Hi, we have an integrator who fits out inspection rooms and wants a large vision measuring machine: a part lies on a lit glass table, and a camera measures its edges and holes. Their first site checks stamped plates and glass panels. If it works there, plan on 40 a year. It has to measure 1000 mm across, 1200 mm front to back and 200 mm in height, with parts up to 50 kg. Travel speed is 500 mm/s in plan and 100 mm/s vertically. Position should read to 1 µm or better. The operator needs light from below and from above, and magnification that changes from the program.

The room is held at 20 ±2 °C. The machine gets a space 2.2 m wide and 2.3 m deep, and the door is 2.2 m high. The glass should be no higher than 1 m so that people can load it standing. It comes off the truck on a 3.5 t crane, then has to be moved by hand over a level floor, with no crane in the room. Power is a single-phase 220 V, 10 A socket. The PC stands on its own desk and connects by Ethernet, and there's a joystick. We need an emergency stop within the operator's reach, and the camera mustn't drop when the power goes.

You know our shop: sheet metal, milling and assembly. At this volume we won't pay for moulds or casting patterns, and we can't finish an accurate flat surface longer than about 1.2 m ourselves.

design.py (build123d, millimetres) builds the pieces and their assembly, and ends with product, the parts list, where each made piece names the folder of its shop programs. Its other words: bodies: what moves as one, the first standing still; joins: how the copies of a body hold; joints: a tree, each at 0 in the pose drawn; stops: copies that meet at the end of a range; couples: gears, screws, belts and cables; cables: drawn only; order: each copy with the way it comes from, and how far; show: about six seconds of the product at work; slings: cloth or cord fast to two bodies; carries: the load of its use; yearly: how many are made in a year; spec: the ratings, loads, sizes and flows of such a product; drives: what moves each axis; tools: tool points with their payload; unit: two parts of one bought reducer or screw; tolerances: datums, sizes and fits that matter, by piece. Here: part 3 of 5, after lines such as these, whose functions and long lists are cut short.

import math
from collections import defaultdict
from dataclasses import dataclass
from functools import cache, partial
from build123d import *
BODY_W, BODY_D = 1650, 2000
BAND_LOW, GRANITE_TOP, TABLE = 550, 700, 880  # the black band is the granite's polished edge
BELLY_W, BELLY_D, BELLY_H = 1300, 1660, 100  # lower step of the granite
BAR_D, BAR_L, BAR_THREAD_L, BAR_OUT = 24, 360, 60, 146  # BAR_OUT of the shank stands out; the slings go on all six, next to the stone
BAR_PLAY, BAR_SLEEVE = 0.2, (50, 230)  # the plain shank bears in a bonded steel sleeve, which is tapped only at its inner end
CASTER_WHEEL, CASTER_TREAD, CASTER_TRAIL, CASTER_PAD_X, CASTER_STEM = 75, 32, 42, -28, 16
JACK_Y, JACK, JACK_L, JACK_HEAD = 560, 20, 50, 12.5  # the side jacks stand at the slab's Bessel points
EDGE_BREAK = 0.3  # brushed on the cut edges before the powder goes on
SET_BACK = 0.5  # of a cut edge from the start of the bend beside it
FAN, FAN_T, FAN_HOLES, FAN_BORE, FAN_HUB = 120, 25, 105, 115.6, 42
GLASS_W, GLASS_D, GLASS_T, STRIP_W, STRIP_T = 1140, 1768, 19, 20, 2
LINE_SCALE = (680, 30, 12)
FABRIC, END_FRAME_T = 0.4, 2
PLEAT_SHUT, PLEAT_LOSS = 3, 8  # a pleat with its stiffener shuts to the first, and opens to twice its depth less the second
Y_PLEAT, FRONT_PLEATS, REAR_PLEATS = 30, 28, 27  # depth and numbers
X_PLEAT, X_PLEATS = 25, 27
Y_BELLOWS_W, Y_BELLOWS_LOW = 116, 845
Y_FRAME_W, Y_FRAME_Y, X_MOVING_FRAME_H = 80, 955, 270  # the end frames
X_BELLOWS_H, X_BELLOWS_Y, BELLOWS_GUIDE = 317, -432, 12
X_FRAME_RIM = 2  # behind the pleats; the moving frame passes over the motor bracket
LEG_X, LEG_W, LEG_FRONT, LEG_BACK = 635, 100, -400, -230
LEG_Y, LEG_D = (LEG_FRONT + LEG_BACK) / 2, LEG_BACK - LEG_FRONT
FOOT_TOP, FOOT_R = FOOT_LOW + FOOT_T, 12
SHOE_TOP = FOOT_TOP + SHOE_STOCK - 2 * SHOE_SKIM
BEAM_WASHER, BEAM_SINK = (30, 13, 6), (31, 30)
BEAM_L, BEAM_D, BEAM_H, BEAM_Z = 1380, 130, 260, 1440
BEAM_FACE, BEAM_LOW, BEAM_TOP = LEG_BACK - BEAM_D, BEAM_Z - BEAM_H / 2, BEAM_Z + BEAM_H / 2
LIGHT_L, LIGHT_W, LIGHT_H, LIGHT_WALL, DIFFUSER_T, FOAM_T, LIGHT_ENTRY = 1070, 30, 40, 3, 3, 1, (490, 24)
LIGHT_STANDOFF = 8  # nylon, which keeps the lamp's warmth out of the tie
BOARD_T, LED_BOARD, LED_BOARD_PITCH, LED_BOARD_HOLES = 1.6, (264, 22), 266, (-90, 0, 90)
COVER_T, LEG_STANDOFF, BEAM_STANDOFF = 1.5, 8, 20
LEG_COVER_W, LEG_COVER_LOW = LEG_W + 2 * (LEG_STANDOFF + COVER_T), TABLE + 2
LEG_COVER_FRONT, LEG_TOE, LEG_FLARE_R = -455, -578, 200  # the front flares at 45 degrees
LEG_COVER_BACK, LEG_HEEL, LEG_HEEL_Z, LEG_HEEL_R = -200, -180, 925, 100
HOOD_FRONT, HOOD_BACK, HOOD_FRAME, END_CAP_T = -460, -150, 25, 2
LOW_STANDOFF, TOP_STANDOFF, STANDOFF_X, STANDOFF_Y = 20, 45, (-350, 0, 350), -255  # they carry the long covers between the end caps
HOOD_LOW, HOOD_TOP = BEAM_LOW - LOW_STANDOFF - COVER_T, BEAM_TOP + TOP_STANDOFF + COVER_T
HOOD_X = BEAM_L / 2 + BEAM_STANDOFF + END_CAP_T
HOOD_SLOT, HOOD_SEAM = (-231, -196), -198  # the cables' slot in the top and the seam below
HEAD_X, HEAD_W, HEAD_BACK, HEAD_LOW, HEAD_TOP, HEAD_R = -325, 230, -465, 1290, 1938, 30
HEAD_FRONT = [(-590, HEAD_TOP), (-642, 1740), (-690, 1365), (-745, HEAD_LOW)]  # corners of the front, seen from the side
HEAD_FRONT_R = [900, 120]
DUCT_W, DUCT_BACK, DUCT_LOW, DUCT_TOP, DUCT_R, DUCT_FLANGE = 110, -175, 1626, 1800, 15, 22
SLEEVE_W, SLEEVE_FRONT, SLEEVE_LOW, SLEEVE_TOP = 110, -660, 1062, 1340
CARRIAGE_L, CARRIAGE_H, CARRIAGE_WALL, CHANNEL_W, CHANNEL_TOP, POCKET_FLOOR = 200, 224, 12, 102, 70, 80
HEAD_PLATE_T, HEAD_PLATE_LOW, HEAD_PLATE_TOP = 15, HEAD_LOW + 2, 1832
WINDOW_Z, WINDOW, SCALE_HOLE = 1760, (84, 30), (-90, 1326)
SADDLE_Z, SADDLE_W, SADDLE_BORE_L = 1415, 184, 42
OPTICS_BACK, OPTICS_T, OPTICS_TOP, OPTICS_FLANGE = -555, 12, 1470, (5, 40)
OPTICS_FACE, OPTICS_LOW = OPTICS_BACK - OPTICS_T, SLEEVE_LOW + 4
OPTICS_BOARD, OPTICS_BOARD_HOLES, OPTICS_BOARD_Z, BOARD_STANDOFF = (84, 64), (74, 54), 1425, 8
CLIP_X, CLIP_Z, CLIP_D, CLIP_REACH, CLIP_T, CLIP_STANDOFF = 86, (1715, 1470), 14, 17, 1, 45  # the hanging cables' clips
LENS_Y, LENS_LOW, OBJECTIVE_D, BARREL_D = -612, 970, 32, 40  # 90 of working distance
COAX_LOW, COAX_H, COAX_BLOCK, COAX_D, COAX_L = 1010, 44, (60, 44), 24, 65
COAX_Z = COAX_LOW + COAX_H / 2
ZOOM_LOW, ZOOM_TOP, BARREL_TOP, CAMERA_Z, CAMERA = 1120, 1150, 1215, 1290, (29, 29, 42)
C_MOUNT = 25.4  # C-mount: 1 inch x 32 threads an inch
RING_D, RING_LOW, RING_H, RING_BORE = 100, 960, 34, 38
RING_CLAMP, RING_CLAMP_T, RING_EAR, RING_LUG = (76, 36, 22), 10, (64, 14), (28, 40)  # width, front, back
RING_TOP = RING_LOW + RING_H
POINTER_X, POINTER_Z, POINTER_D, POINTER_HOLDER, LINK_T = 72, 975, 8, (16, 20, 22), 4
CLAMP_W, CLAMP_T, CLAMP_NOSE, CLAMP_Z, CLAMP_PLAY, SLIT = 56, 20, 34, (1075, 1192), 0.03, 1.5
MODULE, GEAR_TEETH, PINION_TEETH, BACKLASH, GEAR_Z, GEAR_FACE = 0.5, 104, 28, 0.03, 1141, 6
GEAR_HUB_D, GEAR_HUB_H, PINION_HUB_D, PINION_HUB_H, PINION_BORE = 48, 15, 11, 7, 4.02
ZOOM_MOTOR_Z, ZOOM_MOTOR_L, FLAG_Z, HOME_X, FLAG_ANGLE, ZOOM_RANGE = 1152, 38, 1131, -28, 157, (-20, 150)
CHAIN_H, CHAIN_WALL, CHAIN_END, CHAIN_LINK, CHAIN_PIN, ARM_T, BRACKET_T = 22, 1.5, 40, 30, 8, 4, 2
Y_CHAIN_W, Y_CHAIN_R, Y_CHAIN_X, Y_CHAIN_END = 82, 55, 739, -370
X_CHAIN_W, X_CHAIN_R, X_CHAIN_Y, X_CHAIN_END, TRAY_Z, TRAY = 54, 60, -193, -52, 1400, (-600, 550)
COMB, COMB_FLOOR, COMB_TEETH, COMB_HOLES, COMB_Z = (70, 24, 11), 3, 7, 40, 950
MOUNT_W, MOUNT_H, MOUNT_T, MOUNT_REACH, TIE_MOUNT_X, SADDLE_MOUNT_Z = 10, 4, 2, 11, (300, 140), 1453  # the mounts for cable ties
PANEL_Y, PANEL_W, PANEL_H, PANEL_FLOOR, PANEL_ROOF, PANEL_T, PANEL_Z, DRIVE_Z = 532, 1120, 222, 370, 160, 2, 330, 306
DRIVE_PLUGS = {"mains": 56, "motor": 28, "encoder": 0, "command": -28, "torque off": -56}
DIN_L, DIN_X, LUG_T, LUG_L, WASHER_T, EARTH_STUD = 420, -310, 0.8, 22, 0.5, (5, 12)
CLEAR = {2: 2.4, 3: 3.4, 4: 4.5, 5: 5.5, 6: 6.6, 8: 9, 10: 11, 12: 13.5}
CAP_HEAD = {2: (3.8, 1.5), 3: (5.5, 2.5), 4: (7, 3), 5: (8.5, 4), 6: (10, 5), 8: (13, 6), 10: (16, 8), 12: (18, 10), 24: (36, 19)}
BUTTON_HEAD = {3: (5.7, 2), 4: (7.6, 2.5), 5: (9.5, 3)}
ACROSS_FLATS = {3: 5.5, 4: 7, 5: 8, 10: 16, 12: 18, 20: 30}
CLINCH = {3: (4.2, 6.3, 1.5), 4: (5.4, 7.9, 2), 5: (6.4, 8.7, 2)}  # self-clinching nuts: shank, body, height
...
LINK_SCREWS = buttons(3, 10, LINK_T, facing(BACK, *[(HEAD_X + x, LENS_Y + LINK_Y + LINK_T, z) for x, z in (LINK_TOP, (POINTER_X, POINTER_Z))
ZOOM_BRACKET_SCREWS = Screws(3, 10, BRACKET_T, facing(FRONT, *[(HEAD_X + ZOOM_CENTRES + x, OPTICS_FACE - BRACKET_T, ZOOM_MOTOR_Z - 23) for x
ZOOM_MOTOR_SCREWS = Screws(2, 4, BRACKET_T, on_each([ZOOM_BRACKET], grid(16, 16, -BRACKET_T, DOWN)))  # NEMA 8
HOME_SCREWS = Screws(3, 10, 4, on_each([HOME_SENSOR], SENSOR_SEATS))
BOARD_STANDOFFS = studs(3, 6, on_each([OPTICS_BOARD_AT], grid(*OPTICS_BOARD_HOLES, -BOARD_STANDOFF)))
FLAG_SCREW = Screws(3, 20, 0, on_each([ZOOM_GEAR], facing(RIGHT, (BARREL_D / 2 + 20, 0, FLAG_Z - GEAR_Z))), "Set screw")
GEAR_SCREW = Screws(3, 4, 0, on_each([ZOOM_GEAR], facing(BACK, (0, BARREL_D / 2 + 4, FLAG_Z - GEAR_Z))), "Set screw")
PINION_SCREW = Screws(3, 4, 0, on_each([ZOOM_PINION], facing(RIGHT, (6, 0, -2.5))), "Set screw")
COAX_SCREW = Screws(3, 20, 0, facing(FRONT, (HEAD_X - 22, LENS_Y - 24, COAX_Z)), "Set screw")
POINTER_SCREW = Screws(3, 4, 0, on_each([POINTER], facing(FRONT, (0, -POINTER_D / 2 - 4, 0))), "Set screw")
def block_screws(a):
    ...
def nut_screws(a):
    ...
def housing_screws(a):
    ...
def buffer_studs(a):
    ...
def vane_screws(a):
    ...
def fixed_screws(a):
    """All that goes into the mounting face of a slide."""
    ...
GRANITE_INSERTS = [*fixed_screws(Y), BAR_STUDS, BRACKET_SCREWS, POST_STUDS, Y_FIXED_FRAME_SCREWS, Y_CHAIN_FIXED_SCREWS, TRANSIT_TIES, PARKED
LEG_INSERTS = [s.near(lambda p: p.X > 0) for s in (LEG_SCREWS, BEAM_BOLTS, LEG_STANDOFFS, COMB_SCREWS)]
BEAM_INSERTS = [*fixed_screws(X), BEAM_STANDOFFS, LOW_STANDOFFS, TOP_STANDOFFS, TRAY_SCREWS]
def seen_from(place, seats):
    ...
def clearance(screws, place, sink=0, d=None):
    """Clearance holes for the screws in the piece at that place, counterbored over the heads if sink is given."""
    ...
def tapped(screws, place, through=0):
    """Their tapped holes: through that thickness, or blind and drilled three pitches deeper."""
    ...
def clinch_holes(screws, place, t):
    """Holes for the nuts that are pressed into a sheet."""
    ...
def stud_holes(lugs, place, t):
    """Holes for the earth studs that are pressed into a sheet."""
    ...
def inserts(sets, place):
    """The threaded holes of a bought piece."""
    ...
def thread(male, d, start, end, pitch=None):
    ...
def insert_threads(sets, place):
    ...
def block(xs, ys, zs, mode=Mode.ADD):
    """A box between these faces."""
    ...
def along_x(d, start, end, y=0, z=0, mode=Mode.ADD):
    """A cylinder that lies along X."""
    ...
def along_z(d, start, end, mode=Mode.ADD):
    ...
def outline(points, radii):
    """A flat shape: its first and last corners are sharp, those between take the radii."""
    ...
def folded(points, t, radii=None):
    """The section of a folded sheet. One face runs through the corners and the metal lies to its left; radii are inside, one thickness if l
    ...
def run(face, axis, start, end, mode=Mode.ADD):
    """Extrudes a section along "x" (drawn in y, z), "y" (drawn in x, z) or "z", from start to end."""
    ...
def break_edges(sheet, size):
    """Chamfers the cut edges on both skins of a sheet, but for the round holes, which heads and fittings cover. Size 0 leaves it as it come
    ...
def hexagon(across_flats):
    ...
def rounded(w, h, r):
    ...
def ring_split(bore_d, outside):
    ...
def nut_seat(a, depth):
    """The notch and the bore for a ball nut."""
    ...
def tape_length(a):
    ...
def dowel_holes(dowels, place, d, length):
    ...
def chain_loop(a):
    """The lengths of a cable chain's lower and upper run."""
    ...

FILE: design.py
X_BELLOWS_L = {s: HOOD_X - END_CAP_T - 2 * END_FRAME_T - CARRIAGE_L / 2 - s * HEAD_X for s in SIDES}


def y_bellows_frame(height, screws, place):
    with BuildPart() as frame:
        run(folded([(0, height), (0, 0), (27, 0)], END_FRAME_T), "x", -Y_FRAME_W / 2, Y_FRAME_W / 2)
        clearance(screws, place)
    return frame.part


@cache
def make_y_moving_frame():
    return y_bellows_frame(Y_BELLOWS_LOW + Y_PLEAT - FOOT_TOP, Y_MOVING_FRAME_SCREWS, Y_MOVING_FRAMES[0])


@cache
def make_y_fixed_frame():
    return y_bellows_frame(Y_BELLOWS_LOW + Y_PLEAT - GRANITE_TOP, Y_FIXED_FRAME_SCREWS, Y_FIXED_FRAMES[0])


def x_bellows_frame(height, hole):
    with BuildPart() as frame:
        with BuildSketch(Plane.YZ):
            with Locations(((X_FRAME_RIM - X_PLEAT) / 2, 0)):
                RectangleRounded(X_PLEAT + X_FRAME_RIM, height, 2)
            with Locations(*X_FRAME_TABS):
                SlotOverall(30, 20, align=(Align.CENTER, Align.CENTER))
                Circle(hole / 2, mode=Mode.SUBTRACT)
        extrude(amount=END_FRAME_T / 2, both=True)
    return frame.part


@cache
def make_x_moving_frame():
    """It ends short of the tracks, in which only the soft bellows runs."""
    return x_bellows_frame(X_MOVING_FRAME_H, CLEAR[4])


@cache
def make_x_fixed_frame():
    return x_bellows_frame(X_BELLOWS_H, CLINCH[4][0])


LEG_COVER_H = HOOD_LOW - 0.5 - LEG_COVER_LOW
LEG_FRONT_LINE = [(LEG_COVER_FRONT - LEG_Y, LEG_COVER_H), (LEG_COVER_FRONT - LEG_Y, LEG_COVER_FRONT - LEG_TOE), (LEG_TOE - LEG_Y, 0)]
LEG_BACK_LINE = [(LEG_HEEL - LEG_Y, 0), (LEG_COVER_BACK - LEG_Y, LEG_HEEL_Z - LEG_COVER_LOW), (LEG_COVER_BACK - LEG_Y, LEG_COVER_H)]

@cache
def make_leg_plate(edge_break=EDGE_BREAK):
    with BuildPart() as plate:
        run(outline(LEG_FRONT_LINE + LEG_BACK_LINE, [LEG_FLARE_R, 0, 0, LEG_HEEL_R]), "x", -COVER_T / 2, COVER_T / 2)
        clearance(LEG_COVER_SCREWS, LEG_PLATE[1, 1], d=5.5)
        stud_holes([LEG_EARTH[1, 1]], LEG_PLATE[1, 1], COVER_T)
        break_edges(plate, edge_break)
    return plate.part


def leg_strip(line, radius, edge_break):
    with BuildPart() as strip:
        run(folded(line, COVER_T, [radius]), "x", COVER_T - LEG_COVER_W / 2, LEG_COVER_W / 2 - COVER_T)
        break_edges(strip, edge_break)
    return strip.part


@cache
def make_leg_front(edge_break=EDGE_BREAK):
    return leg_strip(LEG_FRONT_LINE, LEG_FLARE_R, edge_break)


@cache
def make_leg_back(edge_break=EDGE_BREAK):
    return leg_strip(LEG_BACK_LINE, LEG_HEEL_R, edge_break)


HOOD_Y, HOOD_Z = (HOOD_BACK - HOOD_FRONT) / 2, (HOOD_TOP - HOOD_LOW) / 2  # half sizes, about the cover's middle


@cache
def make_end_cap(edge_break=EDGE_BREAK):
    """Its front flange is the window's side; the others lie inside the long covers."""
    z, back, window = HOOD_Z - COVER_T, HOOD_Y - COVER_T, HOOD_Z - HOOD_FRAME - 0.3
    with BuildPart() as cap:
        run(folded([(-HOOD_FRAME, -z), (0, -z), (0, z), (-HOOD_FRAME, z)], END_CAP_T), "y", 2 * END_CAP_T + SET_BACK - HOOD_Y, back - 2 * END_CAP_T - SET_BACK)
        run(folded([(-HOOD_FRAME, -HOOD_Y), (0, -HOOD_Y), (0, back), (-HOOD_FRAME, back)], END_CAP_T), "z", -window, window)
        clearance(END_CAP_SCREWS, END_CAPS[0])
        clearance(X_FIXED_FRAME_SCREWS, END_CAPS[0])
        clinch_holes(HOOD_SCREWS, END_CAPS[0], END_CAP_T)
        stud_holes([CAP_EARTH[1]], END_CAPS[0], END_CAP_T)
        break_edges(cap, edge_break)
    return cap.part


@cache
def make_beam_top(edge_break=EDGE_BREAK):
    edge = HOOD_SLOT[0] - HOOD.position.Y
    with BuildPart() as cover:
        run(folded([(edge, HOOD_Z - 12), (edge, HOOD_Z), (-HOOD_Y, HOOD_Z), (-HOOD_Y, HOOD_Z - HOOD_FRAME)], COVER_T), "x", -HOOD_X, HOOD_X)
        for s in SIDES:  # the lip ends short of the end caps and of the motor's cables
            block((s * 520, s * HOOD_X), (edge - 2 * COVER_T - SET_BACK, edge), (0, HOOD_Z), Mode.SUBTRACT)
        for screws in (HOOD_SCREWS, MID_SCREWS):
            clearance(screws, HOOD, d=5.5)
        break_edges(cover, edge_break)
    return cover.part


@cache
def make_beam_bottom(edge_break=EDGE_BREAK):
    edge = HOOD_SEAM - HOOD.position.Y
    with BuildPart() as cover:
        run(folded([(-HOOD_Y, HOOD_FRAME - HOOD_Z), (-HOOD_Y, -HOOD_Z), (edge, -HOOD_Z)], COVER_T), "x", -HOOD_X, HOOD_X)
        for s in SIDES:  # notches for the legs
            block((s * (LEG_X - LEG_W / 2 - 5), s * (LEG_X + LEG_W / 2 + 3)), (LEG_FRONT - 4 - HOOD.position.Y, edge), (-HOOD_Z, 0), Mode.SUBTRACT)
        for screws in (HOOD_SCREWS, MID_SCREWS):
            clearance(screws, HOOD, d=5.5)
        break_edges(cover, edge_break)
    return cover.part


@cache
def make_bellows_guide():
    """With the window's flange it makes a track for the bellows' edge."""
    half = HOOD_X - HOOD_FRAME - 5
    with BuildPart() as guide:
        run(folded([(0, BELLOWS_GUIDE), (0, 0), (BELLOWS_GUIDE, 0)], COVER_T), "x", -half, half)
    return guide.part


@cache
def make_beam_back(edge_break=EDGE_BREAK):
    with BuildPart() as cover:
        run(folded([(HOOD_SEAM + 0.5 - HOOD.position.Y, -HOOD_Z), (HOOD_Y, -HOOD_Z), (HOOD_Y, HOOD_Z), (HOOD_SLOT[1] - HOOD.position.Y, HOOD_Z)], COVER_T), "x", -HOOD_X, HOOD_X)
        clearance(HOOD_SCREWS, HOOD, d=5.5)
        break_edges(cover, edge_break)
    return cover.part


# ---------------------------------------------------------------- head


def carriage_pocket():
    return rounded(CARRIAGE_L - 2 * CARRIAGE_WALL, CARRIAGE_H - 2 * CARRIAGE_WALL, 12)


@cache
def make_carriage():
    """The channel behind passes over the screw's bearings; the rim in front reaches out between the bellows."""
    with BuildPart() as carriage:
        run(rounded(CARRIAGE_L, CARRIAGE_H, 3), "z", X.guide.top, CARRIAGE_TOP)
        block((-CARRIAGE_L, CARRIAGE_L), (-CHANNEL_W / 2, CHANNEL_W / 2), (0, CHANNEL_TOP), Mode.SUBTRACT)
        run(carriage_pocket(), "z", POCKET_FLOOR, CARRIAGE_TOP, Mode.SUBTRACT)
        clearance(block_screws(X), CARRIAGE, CARRIAGE_TOP)
        clearance(housing_screws(X), CARRIAGE)
        for screws in (HEAD_PLATE_SCREWS, X_MOVING_FRAME_SCREWS, vane_screws(X)):
            tapped(screws, CARRIAGE)
        dowel_holes(HEAD_DOWELS, CARRIAGE, 6 + DOWEL_PRESS, 20)
    return carriage.part


def head_window():
    """The cables come through it from the duct."""
    return Pos(WINDOW_Z - HEAD_PLATE.position.Z, 0) * rounded(WINDOW[1], WINDOW[0], 9)


@cache
def make_head_plate():
    with BuildPart() as plate:
        run(rounded(HEAD_PLATE_TOP - HEAD_PLATE_LOW, HEAD_W - 2 * COVER_T, 2), "z", -HEAD_PLATE_T, 0)
        run(head_window(), "z", -HEAD_PLATE_T, 0, Mode.SUBTRACT)
        with Locations((SCALE_HOLE[1] - HEAD_PLATE.position.Z, SCALE_HOLE[0])):  # for the X read head's cable
            Hole(7)
        clearance(HEAD_PLATE_SCREWS, HEAD_PLATE, HEAD_PLATE_T)
        for screws in (*fixed_screws(Z), X_ARM_SCREWS, DUCT_SCREWS, HEAD_BACK_SCREWS, FIXED_CLIP_SCREW, HEAD_EARTH_SCREW):
            tapped(screws, HEAD_PLATE, HEAD_PLATE_T)
        tapped(HEAD_COVER_SCREWS, HEAD_PLATE)
        dowel_holes(HEAD_DOWELS, HEAD_PLATE, 6 + DOWEL_SLIP, 20)
    return plate.part


@cache
def make_saddle():
    _, length, top = Z.housing
    with BuildPart() as saddle:
        run(rounded(length, SADDLE_W, 3), "z", Z.guide.top, top)
        along_x(Z.screw[0] + 4, -length, length, z=Z.height, mode=Mode.SUBTRACT)
        nut_seat(Z, SADDLE_BORE_L)
        clearance(block_screws(Z), SADDLE, top)
        for screws in (nut_screws(Z), buffer_studs(Z), OPTICS_SCREWS, vane_screws(Z), CLIP_STUD, SADDLE_MOUNT_SCREW):
            tapped(screws, SADDLE)
    return saddle.part


def optics_outline():
    height = OPTICS_TOP - OPTICS_LOW
    return Pos(0, height / 2) * rounded(SLEEVE_W - 2 * COVER_T, height, 2)


@cache
def make_optics_plate():
    """A channel: its flanges keep the lens from swinging when the gantry starts and stops."""
    inside, depth = SLEEVE_W / 2 - COVER_T - OPTICS_FLANGE[0], OPTICS_T + OPTICS_FLANGE[1]
    with BuildPart() as plate:
        run(optics_outline(), "z", 0, depth)
        block((-inside, inside), (0, OPTICS_TOP - OPTICS_LOW), (OPTICS_T, depth), Mode.SUBTRACT)
        clearance(OPTICS_SCREWS, OPTICS_PLATE, OPTICS_T)
        clearance(CLAMP_MOUNT_SCREWS, OPTICS_PLATE, OPTICS_T)
        for screws in (ZOOM_BRACKET_SCREWS, HOME_SCREWS, BOARD_STANDOFFS):
            tapped(screws, OPTICS_PLATE, OPTICS_T)
        tapped(SLEEVE_SCREWS, OPTICS_PLATE)
    return plate.part


@cache
def make_cable_clip():
    with BuildPart() as clip:
        block((-6, CLIP_REACH), (-6, 6), (0, 2 * CLIP_T))
        with Locations((CLIP_REACH, 0, CLIP_D / 2 + CLIP_T)):
            Cylinder(CLIP_D / 2 + CLIP_T, 12, rotation=(90, 0, 0))
            Cylinder(CLIP_D / 2, 12, rotation=(90, 0, 0), mode=Mode.SUBTRACT)
        Hole(CLEAR[4] / 2)
    return clip.part


@cache
def make_cable_comb():
    """The cables lie across it, and are tied to its teeth."""
    length, width, height = COMB
    with BuildPart() as comb:
        Box(*COMB, align=ON)
        with Locations((0, -width / 2, 0)), GridLocations(length / COMB_TEETH, 0, COMB_TEETH - 1, 1):
            Box(4, width - 4, height, align=ON, mode=Mode.SUBTRACT)
        clearance(COMB_SCREWS, LEG_COMB, height)
    return comb.part


@cache
def make_cable_mount():
    """A cable tie passes through its bridge, and round the leads that lie on it."""
    half = MOUNT_W / 2
    with BuildPart() as mount:
        block((-half, MOUNT_REACH), (-half, half), (0, MOUNT_T))
        block((MOUNT_REACH - half, MOUNT_REACH + half), (-half, half), (0, MOUNT_H))
        block((half, MOUNT_REACH + half), (-2, 2), (1.5, MOUNT_H - 1), Mode.SUBTRACT)
        Hole(CLEAR[4] / 2)
    return mount.part


HEAD_H = HEAD_TOP - HEAD_LOW
HEAD_LINE = [(y - HEAD_BACK, z - HEAD_LOW) for y, z in HEAD_FRONT]


def arch(w, h, r):
    """An opening with a flat floor and round shoulders."""
    return outline([(w / 2, 0), (w / 2, h), (-w / 2, h), (-w / 2, 0)], [r, r])


def head_form(inset):
    """The head's outer shape; its sides and top may be set in."""
    with BuildPart() as form:
        run(arch(HEAD_W - 2 * inset, HEAD_H - inset, HEAD_R - inset), "y", HEAD_LINE[-1][0], 0)
        run(outline([(0, HEAD_H), *HEAD_LINE, (0, 0)], [0, HEAD_FRONT_R[0] + COVER_T, HEAD_FRONT_R[1], 0]), "x", -HEAD_W, HEAD_W, Mode.INTERSECT)
    return form.part


@cache
def make_head_shell(edge_break=EDGE_BREAK):
    sides_and_top = head_form(0).faces().filter_by(lambda f: abs(f.normal_at().Y) < 0.01 and f.center().Z > 1)
    with BuildPart() as shell:
        add(Solid.thicken(Shell(sides_and_top), -COVER_T))
        clearance(HEAD_COVER_SCREWS, HEAD)
        break_edges(shell, edge_break)
    return shell.part


@cache
def make_head_front(edge_break=EDGE_BREAK):
    faces = head_form(COVER_T).faces().filter_by(lambda f: f.normal_at().Y < -0.1)
    with BuildPart() as front:
        add(Solid.thicken(Shell(faces), -COVER_T))
        break_edges(front, edge_break)
    return front.part


@cache
def make_head_floor(edge_break=EDGE_BREAK):
    half, notch, back = HEAD_W / 2 - COVER_T, SLEEVE_W / 2 + 6, -HEAD_PLATE_T - 0.5
    front, end = HEAD_LINE[-1][0] + 3, SLEEVE_FRONT - 3 - HEAD_BACK
    with BuildPart() as floor:
        run(outline([(half, front), (half, back), (notch, back), (notch, end), (-notch, end), (-notch, back), (-half, back), (-half, front)], [0, 2, 4, 4, 2, 0]), "z", 0, COVER_T)
        break_edges(floor, edge_break)
    return floor.part


@cache
def make_head_back(edge_break=EDGE_BREAK):
    low = DUCT_TOP + 2 - HEAD_LOW
    with BuildPart() as back:
        run(Pos(0, low) * arch(HEAD_W, HEAD_H - low, HEAD_R), "y", 0, COVER_T)
        clearance(HEAD_BACK_SCREWS, HEAD)
        break_edges(back, edge_break)
    return back.part


@cache
def make_duct(edge_break=EDGE_BREAK):
    half, height, depth = DUCT_W / 2, DUCT_TOP - DUCT_LOW, DUCT_BACK - HEAD_BACK
    with BuildPart() as duct:
        run(folded([(half, 0), (half, height), (-half, height), (-half, 0)], COVER_T, [DUCT_R - COVER_T] * 2), "y", 2 * COVER_T + SET_BACK, depth)
        for line in ([(half - COVER_T, 20), (half - COVER_T, 0), (half + DUCT_FLANGE, 0)], [(-half - DUCT_FLANGE, 0), (COVER_T - half, 0), (COVER_T - half, 20)]):
            run(folded(line, COVER_T), "z", 0, height - DUCT_R - 5)
        clearance(DUCT_SCREWS, DUCT)
        break_edges(duct, edge_break)
    return duct.part


@cache
def make_duct_end(edge_break=EDGE_BREAK):
    depth = DUCT_BACK - HEAD_BACK
    with BuildPart() as end:
        run(arch(DUCT_W - 2 * COVER_T, DUCT_TOP - DUCT_LOW - COVER_T, DUCT_R - COVER_T), "y", depth - COVER_T, depth)
        break_edges(end, edge_break)
    return end.part


@cache
def make_sleeve(edge_break=EDGE_BREAK):
    half, front, lens = SLEEVE_W / 2, SLEEVE_FRONT - OPTICS_BACK, LENS_Y - OPTICS_BACK
    with BuildPart() as sleeve:
        run(folded([(-half, 0), (-half, front), (half, front), (half, 0)], COVER_T), "z", 2 * COVER_T + SET_BACK, SLEEVE_TOP - SLEEVE_LOW)
        run(folded([(front, 20), (front, 0), (lens - BARREL_D / 2 - 2, 0)], COVER_T), "x", 3 * COVER_T - half, half - 3 * COVER_T)  # lip under the front
        clearance(SLEEVE_SCREWS, SLEEVE)
        break_edges(sleeve, edge_break)
    return sleeve.part


# ---------------------------------------------------------------- optics


@cache
def make_zoom_lens():
    with BuildPart() as lens:
        with Locations((0, 0, -LENS_LOW)):
            along_z(OBJECTIVE_D, LENS_LOW, COAX_LOW)
            along_z(OBJECTIVE_D - 8, LENS_LOW, LENS_LOW + 3, Mode.SUBTRACT)  # the front element lies back
            along_z(BARREL_D, COAX_LOW + COAX_H, ZOOM_LOW)
            along_z(BARREL_D - 6, ZOOM_LOW, ZOOM_TOP)
            along_z(BARREL_D, ZOOM_TOP, BARREL_TOP)
            along_z(30, BARREL_TOP, CAMERA_Z)  # adapter tube
            along_z(C_MOUNT, CAMERA_Z, CAMERA_Z + 4)
        run(rounded(*COAX_BLOCK, 6), "z", COAX_LOW - LENS_LOW, COAX_LOW + COAX_H - LENS_LOW)  # beam splitter
        along_x(8, -COAX_BLOCK[0] / 2, -14, z=COAX_Z - LENS_LOW, mode=Mode.SUBTRACT)
        tapped(COAX_SCREW, LENS, 22)
    return lens.part


@cache
def make_zoom_ring():
    with BuildPart() as ring:
        along_z(BARREL_D, 0.1, ZOOM_TOP - ZOOM_LOW - 0.1)
        Hole(BARREL_D / 2 - 2.95)
    return ring.part


@cache
def make_camera():
    with BuildPart() as camera:
        along_z(28, 0, 10)
        run(rounded(*CAMERA[:2], 2), "z", 10, CAMERA[2])
        along_z(C_MOUNT, 0, 6, Mode.SUBTRACT)
        block((-8, 8), (-11, 3), (CAMERA[2], CAMERA[2] + 14))  # RJ45 plug, which also powers it
    return camera.part


@cache
def make_coax_light():
    with BuildPart() as light:
        along_x(COAX_D, -COAX_L + 22, 0)
        along_x(COAX_D - 4, -COAX_L, -COAX_L + 22)
        chamfer(light.edges().filter_by(GeomType.CIRCLE).sort_by(Axis.X)[0], 2)
        along_x(7.96, 0, 15)
    return light.part


@cache
def make_ring_light():
    """Five rings of LEDs, in eight sectors, stand on the cone underneath."""
    inner, outer, hub = RING_BORE / 2, RING_D / 2 - 3, 14
    slope = math.atan2(RING_H - hub, outer - inner)
    with BuildPart() as ring:
        with BuildSketch(Plane.XZ):
            Polygon((inner, 0), (RING_D / 2 - 2, 0), (RING_D / 2, -2), (RING_D / 2, 1 - RING_H), (RING_D / 2 - 1, -RING_H), (outer, -RING_H), (inner, -hub), align=None)
        revolve(axis=Axis.Z)
        for k, count in enumerate((16, 16, 24, 24, 32)):
            r = inner + 4 + 4.8 * k
            with PolarLocations(r, count), Locations(Location((0, 0, 0.5 - hub - (r - inner) * math.tan(slope)), (0, math.degrees(slope), 0))):
                Cylinder(1.5, 2.5, align=UNDER)
        inserts([RING_SCREWS], RING_CLAMP_AT)
    return ring.part


def slit_clamp(d, thickness, way):
    """The bore and slit of a clamp; the slit runs that way along Y."""
    along_z(d + CLAMP_PLAY, 0, thickness, Mode.SUBTRACT)
    with Locations((0, 0, thickness)):
        Cone((d + CLAMP_PLAY - 1) / 2, (d + CLAMP_PLAY + 1) / 2, 1, align=UNDER, mode=Mode.SUBTRACT)
    block((-SLIT / 2, SLIT / 2), (0, way * 60), (0, thickness), Mode.SUBTRACT)


def lens_clamp_outline():
    half, back = CLAMP_W / 2, OPTICS_FACE - LENS_Y
    return outline([(-half, back), (-half, -CLAMP_NOSE), (half, -CLAMP_NOSE), (half, back)], [2, 2])


@cache
def make_lens_clamp():
    with BuildPart() as clamp:
        run(lens_clamp_outline(), "z", 0, CLAMP_T)
        slit_clamp(BARREL_D, CLAMP_T, -1)
        clearance(CLAMP_SCREWS, LENS_CLAMPS[0], CLAMP_W)
        for screws in (CLAMP_SCREWS, CLAMP_MOUNT_SCREWS):
            tapped(screws, LENS_CLAMPS[0])
    return clamp.part


def ring_clamp_outline():
    (width, front, back), ear, lug, end = RING_CLAMP, LINK_Y - RING_EAR[1], RING_LUG[0] / 2, RING_LUG[1]
    x = width / 2
    return outline([(-lug, end), (-lug, back), (-x, back), (-x, -front), (x, -front), (x, ear), (RING_EAR[0], ear), (RING_EAR[0], LINK_Y), (lug + 10, LINK_Y), (lug, back), (lug, end)],
                   [5, 12, 20, 20, 5, 2, 2, 5, 5])


@cache
def make_ring_clamp():
    with BuildPart() as clamp:
        run(ring_clamp_outline(), "z", 0, RING_CLAMP_T)
        slit_clamp(OBJECTIVE_D, RING_CLAMP_T, 1)
        clearance(RING_CLAMP_SCREW, RING_CLAMP_AT)
        tapped(RING_CLAMP_SCREW, RING_CLAMP_AT, RING_LUG[0] / 2)
        clearance(RING_SCREWS, RING_CLAMP_AT)
        tapped(LINK_SCREWS, RING_CLAMP_AT)
    return clamp.part


@cache
def make_pointer_link():
    top = (LINK_TOP[0] - POINTER_X, LINK_TOP[1] - POINTER_Z)
    with BuildPart() as link:
        with BuildSketch():
            SlotCenterPoint((top[0] / 2, top[1] / 2), top, 12)
        extrude(amount=LINK_T)
        clearance(LINK_SCREWS, POINTER_LINK)
    return link.part


@cache
def make_pointer_holder():
    w, d, h = POINTER_HOLDER
    with BuildPart() as holder:
        run(Pos(0, LINK_Y - d / 2) * rounded(w, d, 2), "z", -h / 2, h / 2)
        Hole(POINTER_D / 2)
        tapped(LINK_SCREWS.near(lambda p: p.Z < RING_TOP), POINTER, LINK_Y)
        tapped(POINTER_SCREW, POINTER, d - LINK_Y)
    return holder.part


@cache
def make_laser_pointer():
    with BuildPart() as laser:
        along_z(POINTER_D - 0.04, -14, 16)
        chamfer(laser.edges().filter_by(GeomType.CIRCLE), 0.5)
    return laser.part


def gear_section(teeth):
    """Involute teeth of 20 degrees, the first on +X."""
    pitch = MODULE * teeth / 2
    base, root, tip = pitch * math.cos(math.radians(20)), pitch - 1.25 * MODULE, pitch + MODULE

    def involute(r):
        angle = math.acos(min(base / r, 1))
        return math.tan(angle) - angle

    def point(k, side, r):
        angle = 2 * math.pi * k / teeth + side * ((math.pi * MODULE / 2 - BACKLASH) / (2 * pitch) + involute(pitch) - involute(r))
        return r * math.cos(angle), r * math.sin(angle)

    edges = []
    for k in range(teeth):
        edges += [Edge.make_three_point_arc(*(point(k, -1, r) for r in (root, pitch, tip))), Edge.make_line(point(k, -1, tip), point(k, 1, tip)),
                  Edge.make_three_point_arc(*(point(k, 1, r) for r in (tip, pitch, root))), Edge.make_line(point(k, 1, root), point(k + 1, -1, root))]
    return Face(Wire(edges))


@cache
def make_zoom_gear():
    with BuildPart() as gear:
        run(gear_section(GEAR_TEETH), "z", 0, GEAR_FACE)
        along_z(GEAR_HUB_D, -GEAR_HUB_H, 0)
        Hole((BARREL_D + CLAMP_PLAY) / 2)
        tapped(FLAG_SCREW, ZOOM_GEAR, 22)
        tapped(GEAR_SCREW, ZOOM_GEAR, 6)
    return gear.part


@cache
def make_zoom_pinion():
    with BuildPart() as pinion:
        run(gear_section(PINION_TEETH), "z", 0, GEAR_FACE)
        along_z(PINION_HUB_D, -PINION_HUB_H, 0)
        Hole(PINION_BORE / 2)
        tapped(PINION_SCREW, ZOOM_PINION, 6)
    return pinion.part


@cache
def make_zoom_bracket():
    back = OPTICS_FACE - LENS_Y
    with BuildPart() as bracket:
        run(folded([(back, -30), (back, 0), (-13, 0)], BRACKET_T), "x", -12, 14)
        Hole(7.55, BRACKET_T)  # NEMA 8 pilot
        clearance(ZOOM_MOTOR_SCREWS, ZOOM_BRACKET)
        with BuildSketch(*seen_from(ZOOM_BRACKET, ZOOM_BRACKET_SCREWS.seats)):  # slots, to set the gears' mesh
            SlotCenterToCenter(2, CLEAR[3])
        extrude(amount=-BRACKET_T, mode=Mode.SUBTRACT)
    return bracket.part


@cache
def make_stepper_case():
    with BuildPart() as case:
        Box(20, 20, ZOOM_MOTOR_L, align=ON)
        chamfer(case.edges().filter_by(Axis.Z), 1.5)
        along_z(15, -1.5, 0)
        along_z(4.1, -1.5, 10, Mode.SUBTRACT)
        with Locations(grid(16, 16, 0, DOWN)):
            Hole(1, 2.5)
    return case.part


@cache
def make_stepper_shaft():
    with BuildPart() as shaft:
        along_z(4, -15, 9.9)
    return shaft.part


@cache
def make_optics_board():
    with BuildPart() as board:
        Box(*OPTICS_BOARD, BOARD_T, align=ON)
        with Locations(grid(*OPTICS_BOARD_HOLES)):
            Hole(1.6)
    return board.part


# ---------------------------------------------------------------- electrics


@cache
def make_electrical_plate():
    """Its roof shields the granite from the drives' warmth, which the fans draw out at the rear."""
    with BuildPart() as plate:
        run(folded([(PANEL_ROOF, PANEL_H), (-PANEL_T, PANEL_H), (-PANEL_T, 0), (PANEL_FLOOR, 0)], PANEL_T), "x", -PANEL_W / 2, PANEL_W / 2)
        clearance(PLATE_SCREWS, ELECTRICAL_PLATE)
        with Locations(*[(p.position.X, p.position.Y, PANEL_H) for p in seen_from(ELECTRICAL_PLATE, PLATE_SCREWS.seats)]):  # the plate's screws go in through these
            Hole(5.5, PANEL_T)
        for screws in ELECTRICAL_SCREWS:
            clinch_holes(screws, ELECTRICAL_PLATE, PANEL_T)
    return plate.part


@cache
def make_servo_drive(a):
    place, width, depth = DRIVE[a]
    with BuildPart() as drive:
        Box(width, 176, 5, align=ON)
        Box(width, 150, depth, align=ON)
        with GridLocations(0, 12, 1, 11), Locations((width / 2, 0, 15)):  # cooling fins
            Box(16, 6, depth / 2, align=ON, mode=Mode.SUBTRACT)
        with Locations(*[(0, y, depth) for y in DRIVE_PLUGS.values()]):
            Box(16, 24, 14, align=ON)
        clearance(DRIVE_SCREWS, place)
    return drive.part


@cache
def make_controller():
    w, h, d = CONTROLLER_SIZE
    with BuildPart() as controller:
        Box(w + 32, h, 2, align=ON)
        Box(w, h, d, align=ON)
        with GridLocations(36, 40, 6, 3), Locations((0, 0, d)):  # plugs
            Box(28, 14, 12, align=ON)
        clearance(CONTROLLER_SCREWS, CONTROLLER)
    return controller.part


@cache
def make_din_rail():
    """EN 60715 top hat rail, 35 x 7.5."""
    with BuildPart() as rail:
        run(folded([(-17.5, 6.5), (-13.5, 6.5), (-13.5, 0), (13.5, 0), (13.5, 6.5), (17.5, 6.5)], 1, [0.8] * 4), "x", -DIN_L / 2, DIN_L / 2)
        clearance(DIN_SCREWS, on_panel(DIN_X))
    return rail.part

@cache
def make_din_unit(name):
    _, width, height, depth = DIN_UNITS[name]
    with BuildPart() as unit:
        block((-width / 2, width / 2), (-height / 2, height / 2), (4, depth - 14))
        block((-width / 2, width / 2), (16 - height / 2, height / 2 - 16), (4, depth))
        block((-width, width), (-17.5, 17.5), (6.5, 7.5), Mode.SUBTRACT)  # its clip snaps over the rail's lips
        block((-width, width), (-17, 17), (0, 7.5), Mode.SUBTRACT)
        with Locations((0, -19.5, 4), (0, 19.5, 4)):
            Box(width, 1.5, 14, align=ON, mode=Mode.SUBTRACT)
        with GridLocations(8.5, height - 16, max(int(width / 9), 1), 2), Locations((0, 0, depth - 14)):  # terminal screws
            Hole(2.5, 4)
    return unit.part


@cache
def make_earth_lug():
    with BuildPart() as lug:
        along_z(9.5, 0, LUG_T)
        block((0, 12), (-2, 2), (0, LUG_T))
        along_x(5.5, 10, LUG_L, z=2.75)
        Hole(2.65)
    return lug.part


@cache
def make_earth_stud():
    """Its head lies flush in the sheet."""
    with BuildPart() as stud:
        along_z(EARTH_STUD[0], 0, EARTH_STUD[1])
        chamfer(stud.edges().group_by(Axis.Z)[-1], 0.6)
    return stud.part


@cache
def make_fan_frame():
    with BuildPart() as frame:
        run(rounded(FAN, FAN, 6), "z", 0, FAN_T)
        Hole(FAN_BORE / 2)
        along_z(FAN_HUB, 0, 3.4)
        Box(FAN_BORE + 1, 4.4, 3.4, align=ON)
        Box(4.4, FAN_BORE + 1, 3.4, align=ON)
        with Locations(grid(FAN_HOLES, FAN_HOLES)):
            Hole(2.15)
    return frame.part


@cache
def make_fan_rotor():
    with BuildPart() as rotor:
        along_z(FAN_HUB, 3.4, FAN_T - 1)
        with PolarLocations(37, 7), Locations(Location((0, 0, 14), (35, 0, 0))):
            Box(36, 28, 1.2)
    return rotor.part


@cache
def make_mains_inlet():
    with BuildPart() as inlet:
        run(outline([(25, 0), (15.5, 25.7), (-15.5, 25.7), (-25, 0), (-15.5, -25.7), (15.5, -25.7)], [3, 3, 0, 3]), "z", 0, 3)
        run(rounded(27.1, 47.1, 2.3), "z", -24, 0)
        run(outline([(-12.3, -21.8), (12.3, -21.8), (12.3, -10.2), (7.3, -5.2), (-7.3, -5.2), (-12.3, -10.2)], [0] * 4), "z", -13.5, 3, Mode.SUBTRACT)
        with Locations((-7, -15.5, -13.5), (7, -15.5, -13.5), (0, -11.5, -13.5)):  # pins
            Box(2, 4, 15, align=ON)
        block((-9, 9), (8, 20), (3, 6))  # rocker
        block((-12, 12), (-3.5, 4), (3, 4))  # fuse drawer
        clearance(INLET_SCREWS, INLET)
    return inlet.part


@cache
def make_panel_fitting(d, head_d, head_h, depth, recess):
    """The body of a button or socket that a nut holds in a round hole."""
    with BuildPart() as body:
        along_z(head_d, 0, head_h)
        chamfer(body.edges().group_by(Axis.Z)[-1], 0.8)
        along_z(d, -14, 0)
        along_z(d - 2, -depth, -14)
        along_z(recess, head_h - 6, head_h, Mode.SUBTRACT)
    return body.part


@cache
def make_panel_nut(d):
    with BuildPart() as nut:
        run(hexagon(d + 4), "z", -3, 0)
        Hole(d / 2)
    return nut.part


@cache
def make_button_cap():
    with BuildPart() as cap:
        along_z(20, -1, 6)
        fillet(cap.edges().group_by(Axis.Z)[-1], 1.5)
    return cap.part


@cache
def make_stop_head():
    with BuildPart() as head:
        along_z(40, 20, 39)
        fillet(head.edges().group_by(Axis.Z)[-1], 9)
        along_z(18, 5, 20)
    return head.part


# ---------------------------------------------------------------- standard parts


@cache
def make_cap_screw(size, length):
    head, key = CAP_HEAD[size]
    with BuildPart() as screw:
        along_z(head, 0, size)
        chamfer(screw.edges().group_by(Axis.Z)[-1], 0.1 * size)
        along_z(size, -length, 0)
        run(hexagon(key), "z", 0.45 * size, size, Mode.SUBTRACT)
    return screw.part


@cache
def make_button_screw(size, length):
    head, key = BUTTON_HEAD[size]
    with BuildPart() as screw:
        along_z(head, 0, 0.1 * size)
        with Locations((0, 0, 0.1 * size)):
            Cone(head / 2, 0.45 * size, 0.45 * size, align=ON)
        along_z(size, -length, 0)
        run(hexagon(key), "z", 0.22 * size, size, Mode.SUBTRACT)
    return screw.part


@cache
def make_hexagon_bolt(size, length):
    with BuildPart() as bolt:
        run(hexagon(ACROSS_FLATS[size]), "z", 0, {10: 6.4, JACK: JACK_HEAD}[size])
        along_z(size, -length, 0)
    return bolt.part


@cache
def make_set_screw(size, length):
    with BuildPart() as screw:
        along_z(size, -length, 0)
        chamfer(screw.edges().group_by(Axis.Z)[0], 0.12 * size)
        run(hexagon(size / 2), "z", -size / 2, 0, Mode.SUBTRACT)
    return screw.part


@cache
def make_nut(size, height):
    with BuildPart() as nut:
        run(hexagon(ACROSS_FLATS[size]), "z", 0, height)
        Hole(size / 2)
    return nut.part


@cache
def make_washer(outside, hole, thickness):
    with BuildPart() as washer:
        along_z(outside, 0, thickness)
        Hole(hole / 2)
    return washer.part


@cache
def make_clinch_nut(size):
    shank, body, height = CLINCH[size]
    with BuildPart() as nut:
        along_z(body, 0, height)
        along_z(shank, -0.9, 0)
        Hole(size / 2)
    return nut.part


@cache
def make_standoff(size, length, stud):
    with BuildPart() as standoff:
        run(hexagon(ACROSS_FLATS[size]), "z", 0, length)
        along_z(size, -stud, 0)
        along_z(size, length - 6.5, length, Mode.SUBTRACT)
    return standoff.part


@cache
def make_dowel(d, length):
    with BuildPart() as pin:
        along_z(d, 0, length)
        chamfer(pin.edges().filter_by(GeomType.CIRCLE), 0.1 * d)
    return pin.part


# ---------------------------------------------------------------- parts list

PIECES = {}
WHITE, BLACK, ANODISED = "#ecece6 paint", "black plastic", "black anodised aluminium"


def made(material, finish, *names):
    for name in names:
        PIECES[name] = {"folder": name.lower().replace(" ", "_"), "material": material, "finish": finish}


def bought(name, label, material, finish, grams, **more):
    PIECES[name] = {"bought": label, "material": material, "finish": finish, "grams": round(grams, 1), **more}


def rod_grams(d, length, hole=0, density=7.8):
    return math.pi * (d * d - hole * hole) * length * density / 4000


made("mild steel S235", "dark grey paint", "Side rail", "Cross rail", "Inner rail", "Stand post", "Caster plate", "Jack plate")
made("mild steel S235", "blackened steel", "Leg shoe", "Pointer link", "Jack cap", "Nut shim")
made("mild steel S235", "zinc steel", "Tie", "Y chain arm", "X chain arm", "Rim bracket")
made("steel C45", "blackened steel", "Y bearing cap", "X bearing cap", "Z bearing cap")
made("free-cutting steel 11SMnPb30", "zinc steel", "Glass post")
made("steel DC01", WHITE, "Corner cover", "Front panel", "Side panel", "Rear panel", "Right rim", "Left rim", "Front rim", "Rear rim",
     "Leg plate", "Leg front", "Leg back", "End cap", "Beam top", "Beam bottom", "Beam back", "Bellows guide")
made("steel DC01", "blackened steel", "Y moving frame", "Y fixed frame", "X moving frame", "X fixed frame", "Read head plate", "Zoom bracket")
made("galvanised steel DX51D", "zinc steel", "Chain tray", "Electrical plate")
made("aluminium 5052-H32", WHITE, "Head shell", "Head front", "Head floor", "Head back", "Duct", "Duct end", "Sleeve")
made("aluminium 6061-T6", ANODISED, "Glass bearer", "Glass cross bar", "Right foot plate", "Left foot plate", "Carriage", "Saddle", "Optics plate",
     "Y bearing block", "X bearing block", "Z bearing block", "Y motor bracket", "X motor bracket", "Z motor bracket",
     "Y end support", "X end support", "Z end support", "Y nut housing", "X nut housing", "Lens clamp", "Pointer holder")
made("aluminium 6061-T6", "aluminium", "Head plate", "Ring clamp")
made("aluminium 6063-T6", "aluminium", "Light channel")
made("brass C360", "brass", "Zoom gear", "Zoom pinion")
made("rubber NBR", "black rubber", "Jack pad", "Side strip", "End strip")
made("acrylic", "white plastic", "Diffuser")
made("FR4", "white plastic", "Backlight board")
made("FR4", "green plastic", "Optics board")

GRANITE_DENSITY, STONE = 3.05e-3, "#141517 paint"
bought("Granite base", f"granite surface plate 2000 x 1650 x 250, grade 00, with bonded inserts and six steel sleeves {BAR_SLEEVE[0]} x {BAR_SLEEVE[1]}", "granite", STONE,
       GRANITE_DENSITY * (BODY_W * BODY_D * (GRANITE_TOP - BAND_LOW) + BELLY_W * BELLY_D * BELLY_H), threads=insert_threads(GRANITE_INSERTS, GRANITE))
bought("Granite leg", "granite parallel 417 x 170 x 100, grade 00, with bonded inserts", "granite", STONE,
       GRANITE_DENSITY * LEG_W * LEG_D * (BEAM_LOW - SHOE_TOP), threads=insert_threads(LEG_INSERTS, LEGS[0]))
bought("Granite beam", "granite straight edge 1380 x 260 x 130, grade 00, with bonded inserts", "granite", STONE,
       GRANITE_DENSITY * BEAM_L * BEAM_D * BEAM_H, threads=insert_threads(BEAM_INSERTS, BEAM))
bought("Table glass", f"float glass {GLASS_D} x {GLASS_W} x {GLASS_T}, edges ground", "glass", "#8fa39a clear glass", 2.5e-3 * GLASS_W * GLASS_D * GLASS_T)
bought("Line scale", "glass line scale 650, for calibration", "glass", "#dfeee8 plastic", 2.5e-3 * math.prod(LINE_SCALE), prop=True)

bought("Lifting bolt", f"socket cap screw M{BAR_D} x {BAR_L}, class 12.9, thread {BAR_THREAD_L} long", "alloy steel", "blackened steel", 1430,
       threads=[thread(True, BAR_D, (0, 0, BAR_THREAD_L - BAR_L), (0, 0, -BAR_L))])
bought("Beam washer", f"heavy washer DIN 7349 M12, {BEAM_WASHER[1]} x {BEAM_WASHER[0]} x {BEAM_WASHER[2]}", "steel", "zinc steel", 27)  # it spreads the bolt's force on the stone

CASTER = "levelling castor, 75 mm wheel, plate 95 x 95, 1000 kg"
bought("Caster top", CASTER, "steel", "zinc steel", 700)
bought("Caster body", CASTER, "aluminium", "#d9d4bd paint", 1100)
bought("Caster wheel", CASTER, "nylon", BLACK, 160)
bought("Caster foot", CASTER, "rubber on steel", "black rubber", 150, threads=[thread(True, CASTER_STEM, (CASTER_PAD_X, 0, -92), (CASTER_PAD_X, 0, -44))])
bought("Caster dial", CASTER, "nylon", BLACK, 40, threads=[thread(False, CASTER_STEM, (CASTER_PAD_X, 0, -65.9), (CASTER_PAD_X, 0, -46))])

# The screws come with their ends ground to the drawing.
SCREW_NAME = {a: f"ball screw and nut {a.screw[0]} x {a.screw[1]}, ground C3, thread {a.thread[1] - a.thread[0]:.0f} long" for a in SLIDES}
for a in SLIDES:
    g, m, n, ball_l = a.guide, a.servo, a.name, a.thread[1] - a.thread[0]
    bought(f"{n} rail", f"profile rail {g.size}, precision grade, {a.rail_l} long", "bearing steel", "ground steel", 6.4e-3 * g.width * g.height * a.rail_l)
    bought(f"{n} block", f"carriage for profile rail {g.size}, standard, preloaded, with grease nipple", "bearing steel", "ground steel", {25: 510, 20: 300, 15: 180}[g.size],
           threads=[thread(False, g.screw, p.position, p.position - Vector(0, 0, g.thread_depth)) for p in grid(*g.holes, g.top)])
    bought(f"{n} ball screw", SCREW_NAME[a], "bearing steel", "bright steel", rod_grams(a.screw[0] - 1, ball_l + 60),
           threads=[thread(True, a.pair[0], (a.pair[2] - 1, 0, 0), (a.journal_l, 0, 0), 1)])
    bought(f"{n} ball nut", SCREW_NAME[a], "bearing steel", "grey steel", rod_grams(a.nut[0], a.nut[1] + 15, a.screw[0]))
    pair = f"angular contact bearing pair {a.pair[0]} x {a.pair[1]} x {a.pair[2]}, back to back, sealed, P5"
    bought(f"{n} pair inner ring", pair, "bearing steel", "bright steel", rod_grams(ring_split(*a.pair[:2]), a.pair[2], a.pair[0]))
    bought(f"{n} pair outer ring", pair, "bearing steel", "bright steel", 0.7 * rod_grams(a.pair[1], a.pair[2], ring_split(*a.pair[:2])))
    bought(f"{n} lock nut", f"precision lock nut M{a.pair[0]} x 1", "steel", "blackened steel", rod_grams(a.pair[0] + 9, LOCK_NUT_L, a.pair[0]),
           threads=[thread(False, a.pair[0], (0, 0, 0), (0, 0, LOCK_NUT_L), 1)])
    PIECES[f"{n} bearing inner ring"] = PIECES[f"{n} bearing outer ring"] = {"bought": {17: "BEARING 6003", 15: "BEARING 6002", 10: "BEARING 6000"}[a.floating[0]]}
    bought(f"{n} circlip", f"shaft circlip DIN 471 {a.floating[0]} x 1, groove {a.floating[3]} x 1.1", "spring steel", "blackened spring steel", 0.045 * a.floating[0])
    bought(f"{n} coupling", f"double disc coupling with clamp hubs {a.coupling[0]} x {a.coupling[1]}, bores {a.drive_end[0]} and {m.shaft}", "aluminium", "aluminium",
           rod_grams(*a.coupling[:2], m.shaft, 2.6))
    servo = f"AC servo motor 220 V {m.watts} W, {m.torque} N m, {m.rpm} rpm, {m.flange} flange, 23 bit encoder" + (", 24 V brake 1.3 N m" if a is Z else "")
    bought(f"{n} motor", servo, "aluminium and steel", "#26282b paint", m.grams - rod_grams(m.shaft, m.shaft_l + 30))
    bought(f"{n} motor shaft", servo, "steel", "bright steel", rod_grams(m.shaft, m.shaft_l + 30))
    bought(f"{n} drive", f"AC servo drive 220 V {m.watts} W with scale input, safe torque off, dynamic brake and braking resistor", "aluminium and plastic", "dark grey plastic", 600 + 1.2 * m.watts)
    bought(f"{n} scale", f"steel tape scale, 20 um pitch, self-adhesive, {tape_length(a)} long", "stainless steel", "gold", 3e-2 * tape_length(a))
for name, a in (("Large buffer", Y), ("Small buffer", X)):
    d, length, stud, _ = a.buffer
    bought(name, f"rubber stop buffer {d} x {length}, stud M{stud} x 10", "rubber", "black rubber", rod_grams(d, length, 0, 1.6), threads=[thread(True, stud, (0, 0, 0), (0, 0, -10))])
bought("Read head", "optical read head for tape scale, 0.5 um, 5 V, RS-422", "aluminium", ANODISED, 30)
bought("Foam tape", f"double-sided acrylic foam tape {LIGHT_WALL} x {FOAM_T}", "foam", "grey rubber", 2.5)
bought("Cable clip", f"nylon P-clip {CLIP_D}, 12 wide, for M4", "PA6", BLACK, 1.5)
bought("Cable comb", f"nylon strain relief comb {COMB[0]} long, {COMB_TEETH} teeth, for M4, with cable ties", "PA6", BLACK, 17)
bought("Cable mount", f"nylon cable tie mount {MOUNT_W} wide, for M4, with cable tie", "PA6", BLACK, 0.7)
bought("Grommet", "rubber grommet for a 9 mm hole in 3 mm, bore 4.5", "rubber", "black rubber", 0.3)
bought("Slot sensor", "slotted photo sensor, 5 mm slot, 24 V, NPN", "pbt", BLACK, 4)

for name, width, length in (("Y", Y_CHAIN_W, sum(chain_loop(Y)) + math.pi * Y_CHAIN_R), ("X", X_CHAIN_W, sum(chain_loop(X)) + math.pi * X_CHAIN_R)):
    bought(f"{name} chain", f"cable chain {width} x {CHAIN_H}, {length:.0f} long", "PA6", BLACK, 3.5e-3 * width * length, flexible=True)  # hinged links
    bought(f"{name} chain end", f"end bracket for cable chain {width} x {CHAIN_H}", "PA6", BLACK, 0.25 * width)  # it also has a comb that the cables are tied to
for name, width, pleats, depth in (("Front bellows", Y_BELLOWS_W, FRONT_PLEATS, Y_PLEAT), ("Rear bellows", Y_BELLOWS_W, REAR_PLEATS, Y_PLEAT),
                                   ("Left bellows", X_BELLOWS_H, X_PLEATS, X_PLEAT), ("Right bellows", X_BELLOWS_H, X_PLEATS, X_PLEAT)):
    bought(name, f"pleated way cover {width} wide, {pleats} pleats of {depth}, a PVC stiffener in each, {pleats * PLEAT_SHUT} shut, {pleats * (2 * depth - PLEAT_LOSS)} open",
           "fabric", "#101112 fabric", 1.8e-3 * width * pleats * depth)

LENS_NAME = "zoom lens 0.7-4.5x with coaxial port and C-mount tube"
STEPPER_NAME = f"two-phase stepper motor, NEMA 8, {ZOOM_MOTOR_L} long, 0.6 A, 0.04 N m"
bought("Zoom lens", LENS_NAME, "aluminium and glass", ANODISED, 650,
       threads=[thread(True, C_MOUNT, (0, 0, CAMERA_Z - LENS_LOW), (0, 0, CAMERA_Z - LENS_LOW + 4), 0.794),
                thread(False, COAX_SCREW.size, *[(p * Pos(0, 0, z)).position for p in seen_from(LENS, COAX_SCREW.seats) for z in (-2, -COAX_SCREW.length)])])
bought("Zoom ring", LENS_NAME, "aluminium", ANODISED, 30)
bought("Camera", "industrial camera 2 MP, gigabit Ethernet, PoE 3 W, C-mount", "aluminium", "dark grey paint", 70, threads=[thread(False, C_MOUNT, (0, 0, 0), (0, 0, 6), 0.794)])
bought("Coaxial light", "LED spot light 24 V 3 W, 8 mm tip", "aluminium", ANODISED, 60)
bought("Ring light", "LED ring light 24 V 12 W, five rings, eight sectors, RS-485 dimmer", "aluminium", ANODISED, 280, threads=insert_threads([RING_SCREWS], RING_CLAMP_AT))
bought("Laser pointer", "laser module 650 nm 1 mW, 5 V, 8 x 30", "brass", "#7a1a14 paint", 8)
bought("Zoom motor", STEPPER_NAME, "steel", "#26282b paint", 78, threads=[thread(False, 2, p.position, p.position + Vector(0, 0, 2.5)) for p in grid(16, 16)])
bought("Zoom motor shaft", STEPPER_NAME, "steel", "bright steel", rod_grams(4, 25))

bought("Controller", "four-axis motion and lighting controller, 24 V, Ethernet", "steel", "dark grey paint", 1100)
bought("DIN rail", f"top hat rail EN 60715 35 x 7.5, {DIN_L} long", "steel", "zinc steel", 0.33 * DIN_L)
bought("Breaker", "circuit breaker, two poles, C10, for DIN rail", "plastic", "light grey plastic", 230)
bought("Mains filter", "mains filter 250 V 10 A, for DIN rail", "steel", "zinc steel", 350)
bought("Contactor", "contactor 3 poles 12 A with auxiliary and mirror contacts, coil 24 V", "plastic", "light grey plastic", 480)
bought("Power supply", "power supply 230 V to 24 V 5 A 120 W, for DIN rail", "aluminium", "aluminium", 600)
bought("Safety relay", "safety relay 24 V, two channels, with instant and delayed contacts, 6 A, for DIN rail", "plastic", "yellow plastic", 180)
bought("Brake relay", "relay with socket, coil 24 V, contact 8 A", "plastic", "blue plastic", 70)
bought("Terminal row", "ten feed-through terminals 2.5 mm2, for DIN rail", "plastic", "grey plastic", 90)
bought("Earth lug", "crimped earth lug M5 for one or two wires of 1.5 mm2", "copper", "tin", 1)
PIECES["Earth stud"] = {"bought": f"STUD M{EARTH_STUD[0]}x{EARTH_STUD[1]}", "finish": WHITE}  # it is pressed in before the cover is coated, and its thread is masked
bought("Fan", "cabinet fan 120 x 25, 24 V 4 W", "pbt", BLACK, 101)
bought("Fan rotor", PIECES["Fan"]["bought"], "pbt", "dark grey plastic", 70)
bought("Mains inlet", "mains inlet IEC C14 with two-pole switch and 10 A fuse, flange mounted", "pa6", BLACK, 30)

# What a nut holds in a round hole: thread, head, head's height, depth and the recess in the head
FITTINGS = {"Start button": (22, 25, 5, 36, 20), "Off button": (22, 25, 5, 36, 20), "Emergency stop": (22, 29.5, 11, 47, 18),
            "Ethernet socket": (22, 27, 8, 30, 16), "Joystick socket": (16, 19, 7, 20, 12), "Stop socket": (16, 19, 7, 20, 12)}
for name, label, finish in (("Start button", "push button 22 mm, 1 NO, 5 A, green lamp 24 V", "chrome"), ("Off button", "push button 22 mm, 1 NC, 5 A", "chrome"),
                            ("Emergency stop", "emergency stop switch 22 mm, mushroom head 40, latching, 2 NC, 6 A", BLACK), ("Ethernet socket", "RJ45 panel coupler 22 mm, shielded", BLACK),
                            ("Joystick socket", "round panel socket 16 mm, 8 pins, 5 A", "chrome"),
                            ("Stop socket", "round panel socket 16 mm, 6 pins, 5 A", "chrome")):
    d = FITTINGS[name][0]
    bought(name, label, "plastic and brass", finish, 1.5 * d, threads=[thread(True, d, (0, 0, -13), (0, 0, -0.5), 1)])
    bought(f"{name} nut", label, "brass", "chrome", 4, threads=[thread(False, d, (0, 0, -3), (0, 0, 0), 1)])
for name, part, finish in (("Start button", "Start cap", "#22d060 plastic"), ("Off button", "Off cap", "#3a1512 plastic"), ("Emergency stop", "Emergency stop head", "red plastic")):
    bought(part, PIECES[name]["bought"], "plastic", finish, 4)

STANDOFFS = {"Leg standoff": (4, LEG_STANDOFF, 8), "Beam standoff": (4, BEAM_STANDOFF, 8), "Low standoff": (4, LOW_STANDOFF, 8), "Top standoff": (4, TOP_STANDOFF, 8),
             "Clip standoff": (4, CLIP_STANDOFF, 8), "Board standoff": (3, BOARD_STANDOFF, 6), "Light standoff": (3, LIGHT_STANDOFF, 6)}
for name, (size, length, stud) in STANDOFFS.items():
    material, finish, density = ("nylon", BLACK, 1.15) if name == "Light standoff" else ("brass", "brass", 8.5)
    bought(name, f"{material} standoff M{size} x {length} with stud {stud} long", material, finish, 0.01 * density * size * length,
           threads=[thread(True, size, (0, 0, -1), (0, 0, -stud)), thread(False, size, (0, 0, length), (0, 0, length - 6.5))])
for name, label in (("Jack bolt", f"ISO4017 M{JACK}x{JACK_L}"), ("Jack nut", f"ISO4035 M{JACK}"), ("Post nut", "ISO4035 M12"), ("Fan nut", "ISO4032 M4"), ("Inlet nut", "ISO4032 M3"),
                    ("Earth nut", "ISO4032 M5"), ("Earth washer", "DIN137 M5"), ("Tie dowel", "ISO2338 8x30"), ("Head dowel", "ISO2338 6x20")):
    PIECES[name] = {"bought": label}
STANDARD = {"Cap screw": "ISO4762", "Button screw": "ISO7380", "Earth screw": "ISO7380", "Hexagon bolt": "ISO4017", "Set screw": "ISO4026"}

# ---------------------------------------------------------------- copies, in the order of assembly

AT, BODIES, JOINS = defaultdict(list), defaultdict(list), []


def place(name, body, *places):
    """Enters copies of a piece, and gives their names."""
    first = len(AT[name]) + 1
    AT[name] += places
    copies = [f"{name}-{first + k}" for k in range(len(places))]
    BODIES[body] += copies
    return copies


def join(how, copies, others):
    """Joins each copy to the one at its place in the other list, or all to one."""
    JOINS.extend([a, b, how] for a, b in zip(copies, others * len(copies)))


def direction(p):
    return [round(v, 4) + 0 for v in (p * Pos(0, 0, 1)).position - p.position]


def put(copies, way=UP, travel=100, path=None):
    return [{"put": copies, "path": path} if path else {"put": copies, "from": list(way), "travel": travel}]


def by_direction(name, body, places, travel):
    """Puts copies in, each along its own Z."""
    ways = defaultdict(list)
    for p in places:
        ways[tuple(direction(p))] += place(name, body, p)
    return [step for way, copies in ways.items() for step in put(copies, way, travel)]


def standard(screws):
    """Enters the screws' kind in the parts list, and gives its name."""
    PIECES[screws.name] = {"bought": f"{STANDARD[screws.head]} M{screws.size}x{screws.length}", "finish": "zinc steel" if STANDARD[screws.head] == "ISO7380" else "blackened steel"}
    return screws.name


def screw_in(screws, body, room=10):
    return by_direction(standard(screws), body, screws.seats, screws.length + room)


def clinch(sheet, t, body, *sets):
    """Presses nuts for these screws into the far side of a sheet."""
    steps = []
    for screws in sets:
        name = f"Clinch nut M{screws.size}"
        PIECES[name] = {"bought": f"CLINCH M{screws.size}"}
        steps += by_direction(name, body, [s * Pos(0, 0, -screws.grip - t) * Rot(180, 0, 0) for s in screws.seats], 10)
    join("press", [nut for step in steps for nut in step["put"]], sheet)
    return put(sheet) + steps


def group(name, steps, way=UP, travel=100, path=None):
    """What is built aside, and then put in as one."""
    return [{"group": name, "steps": steps}] + put([f"@{name}"], way, travel, path)


def beside(s):
    return lambda p: s * p.X > 0
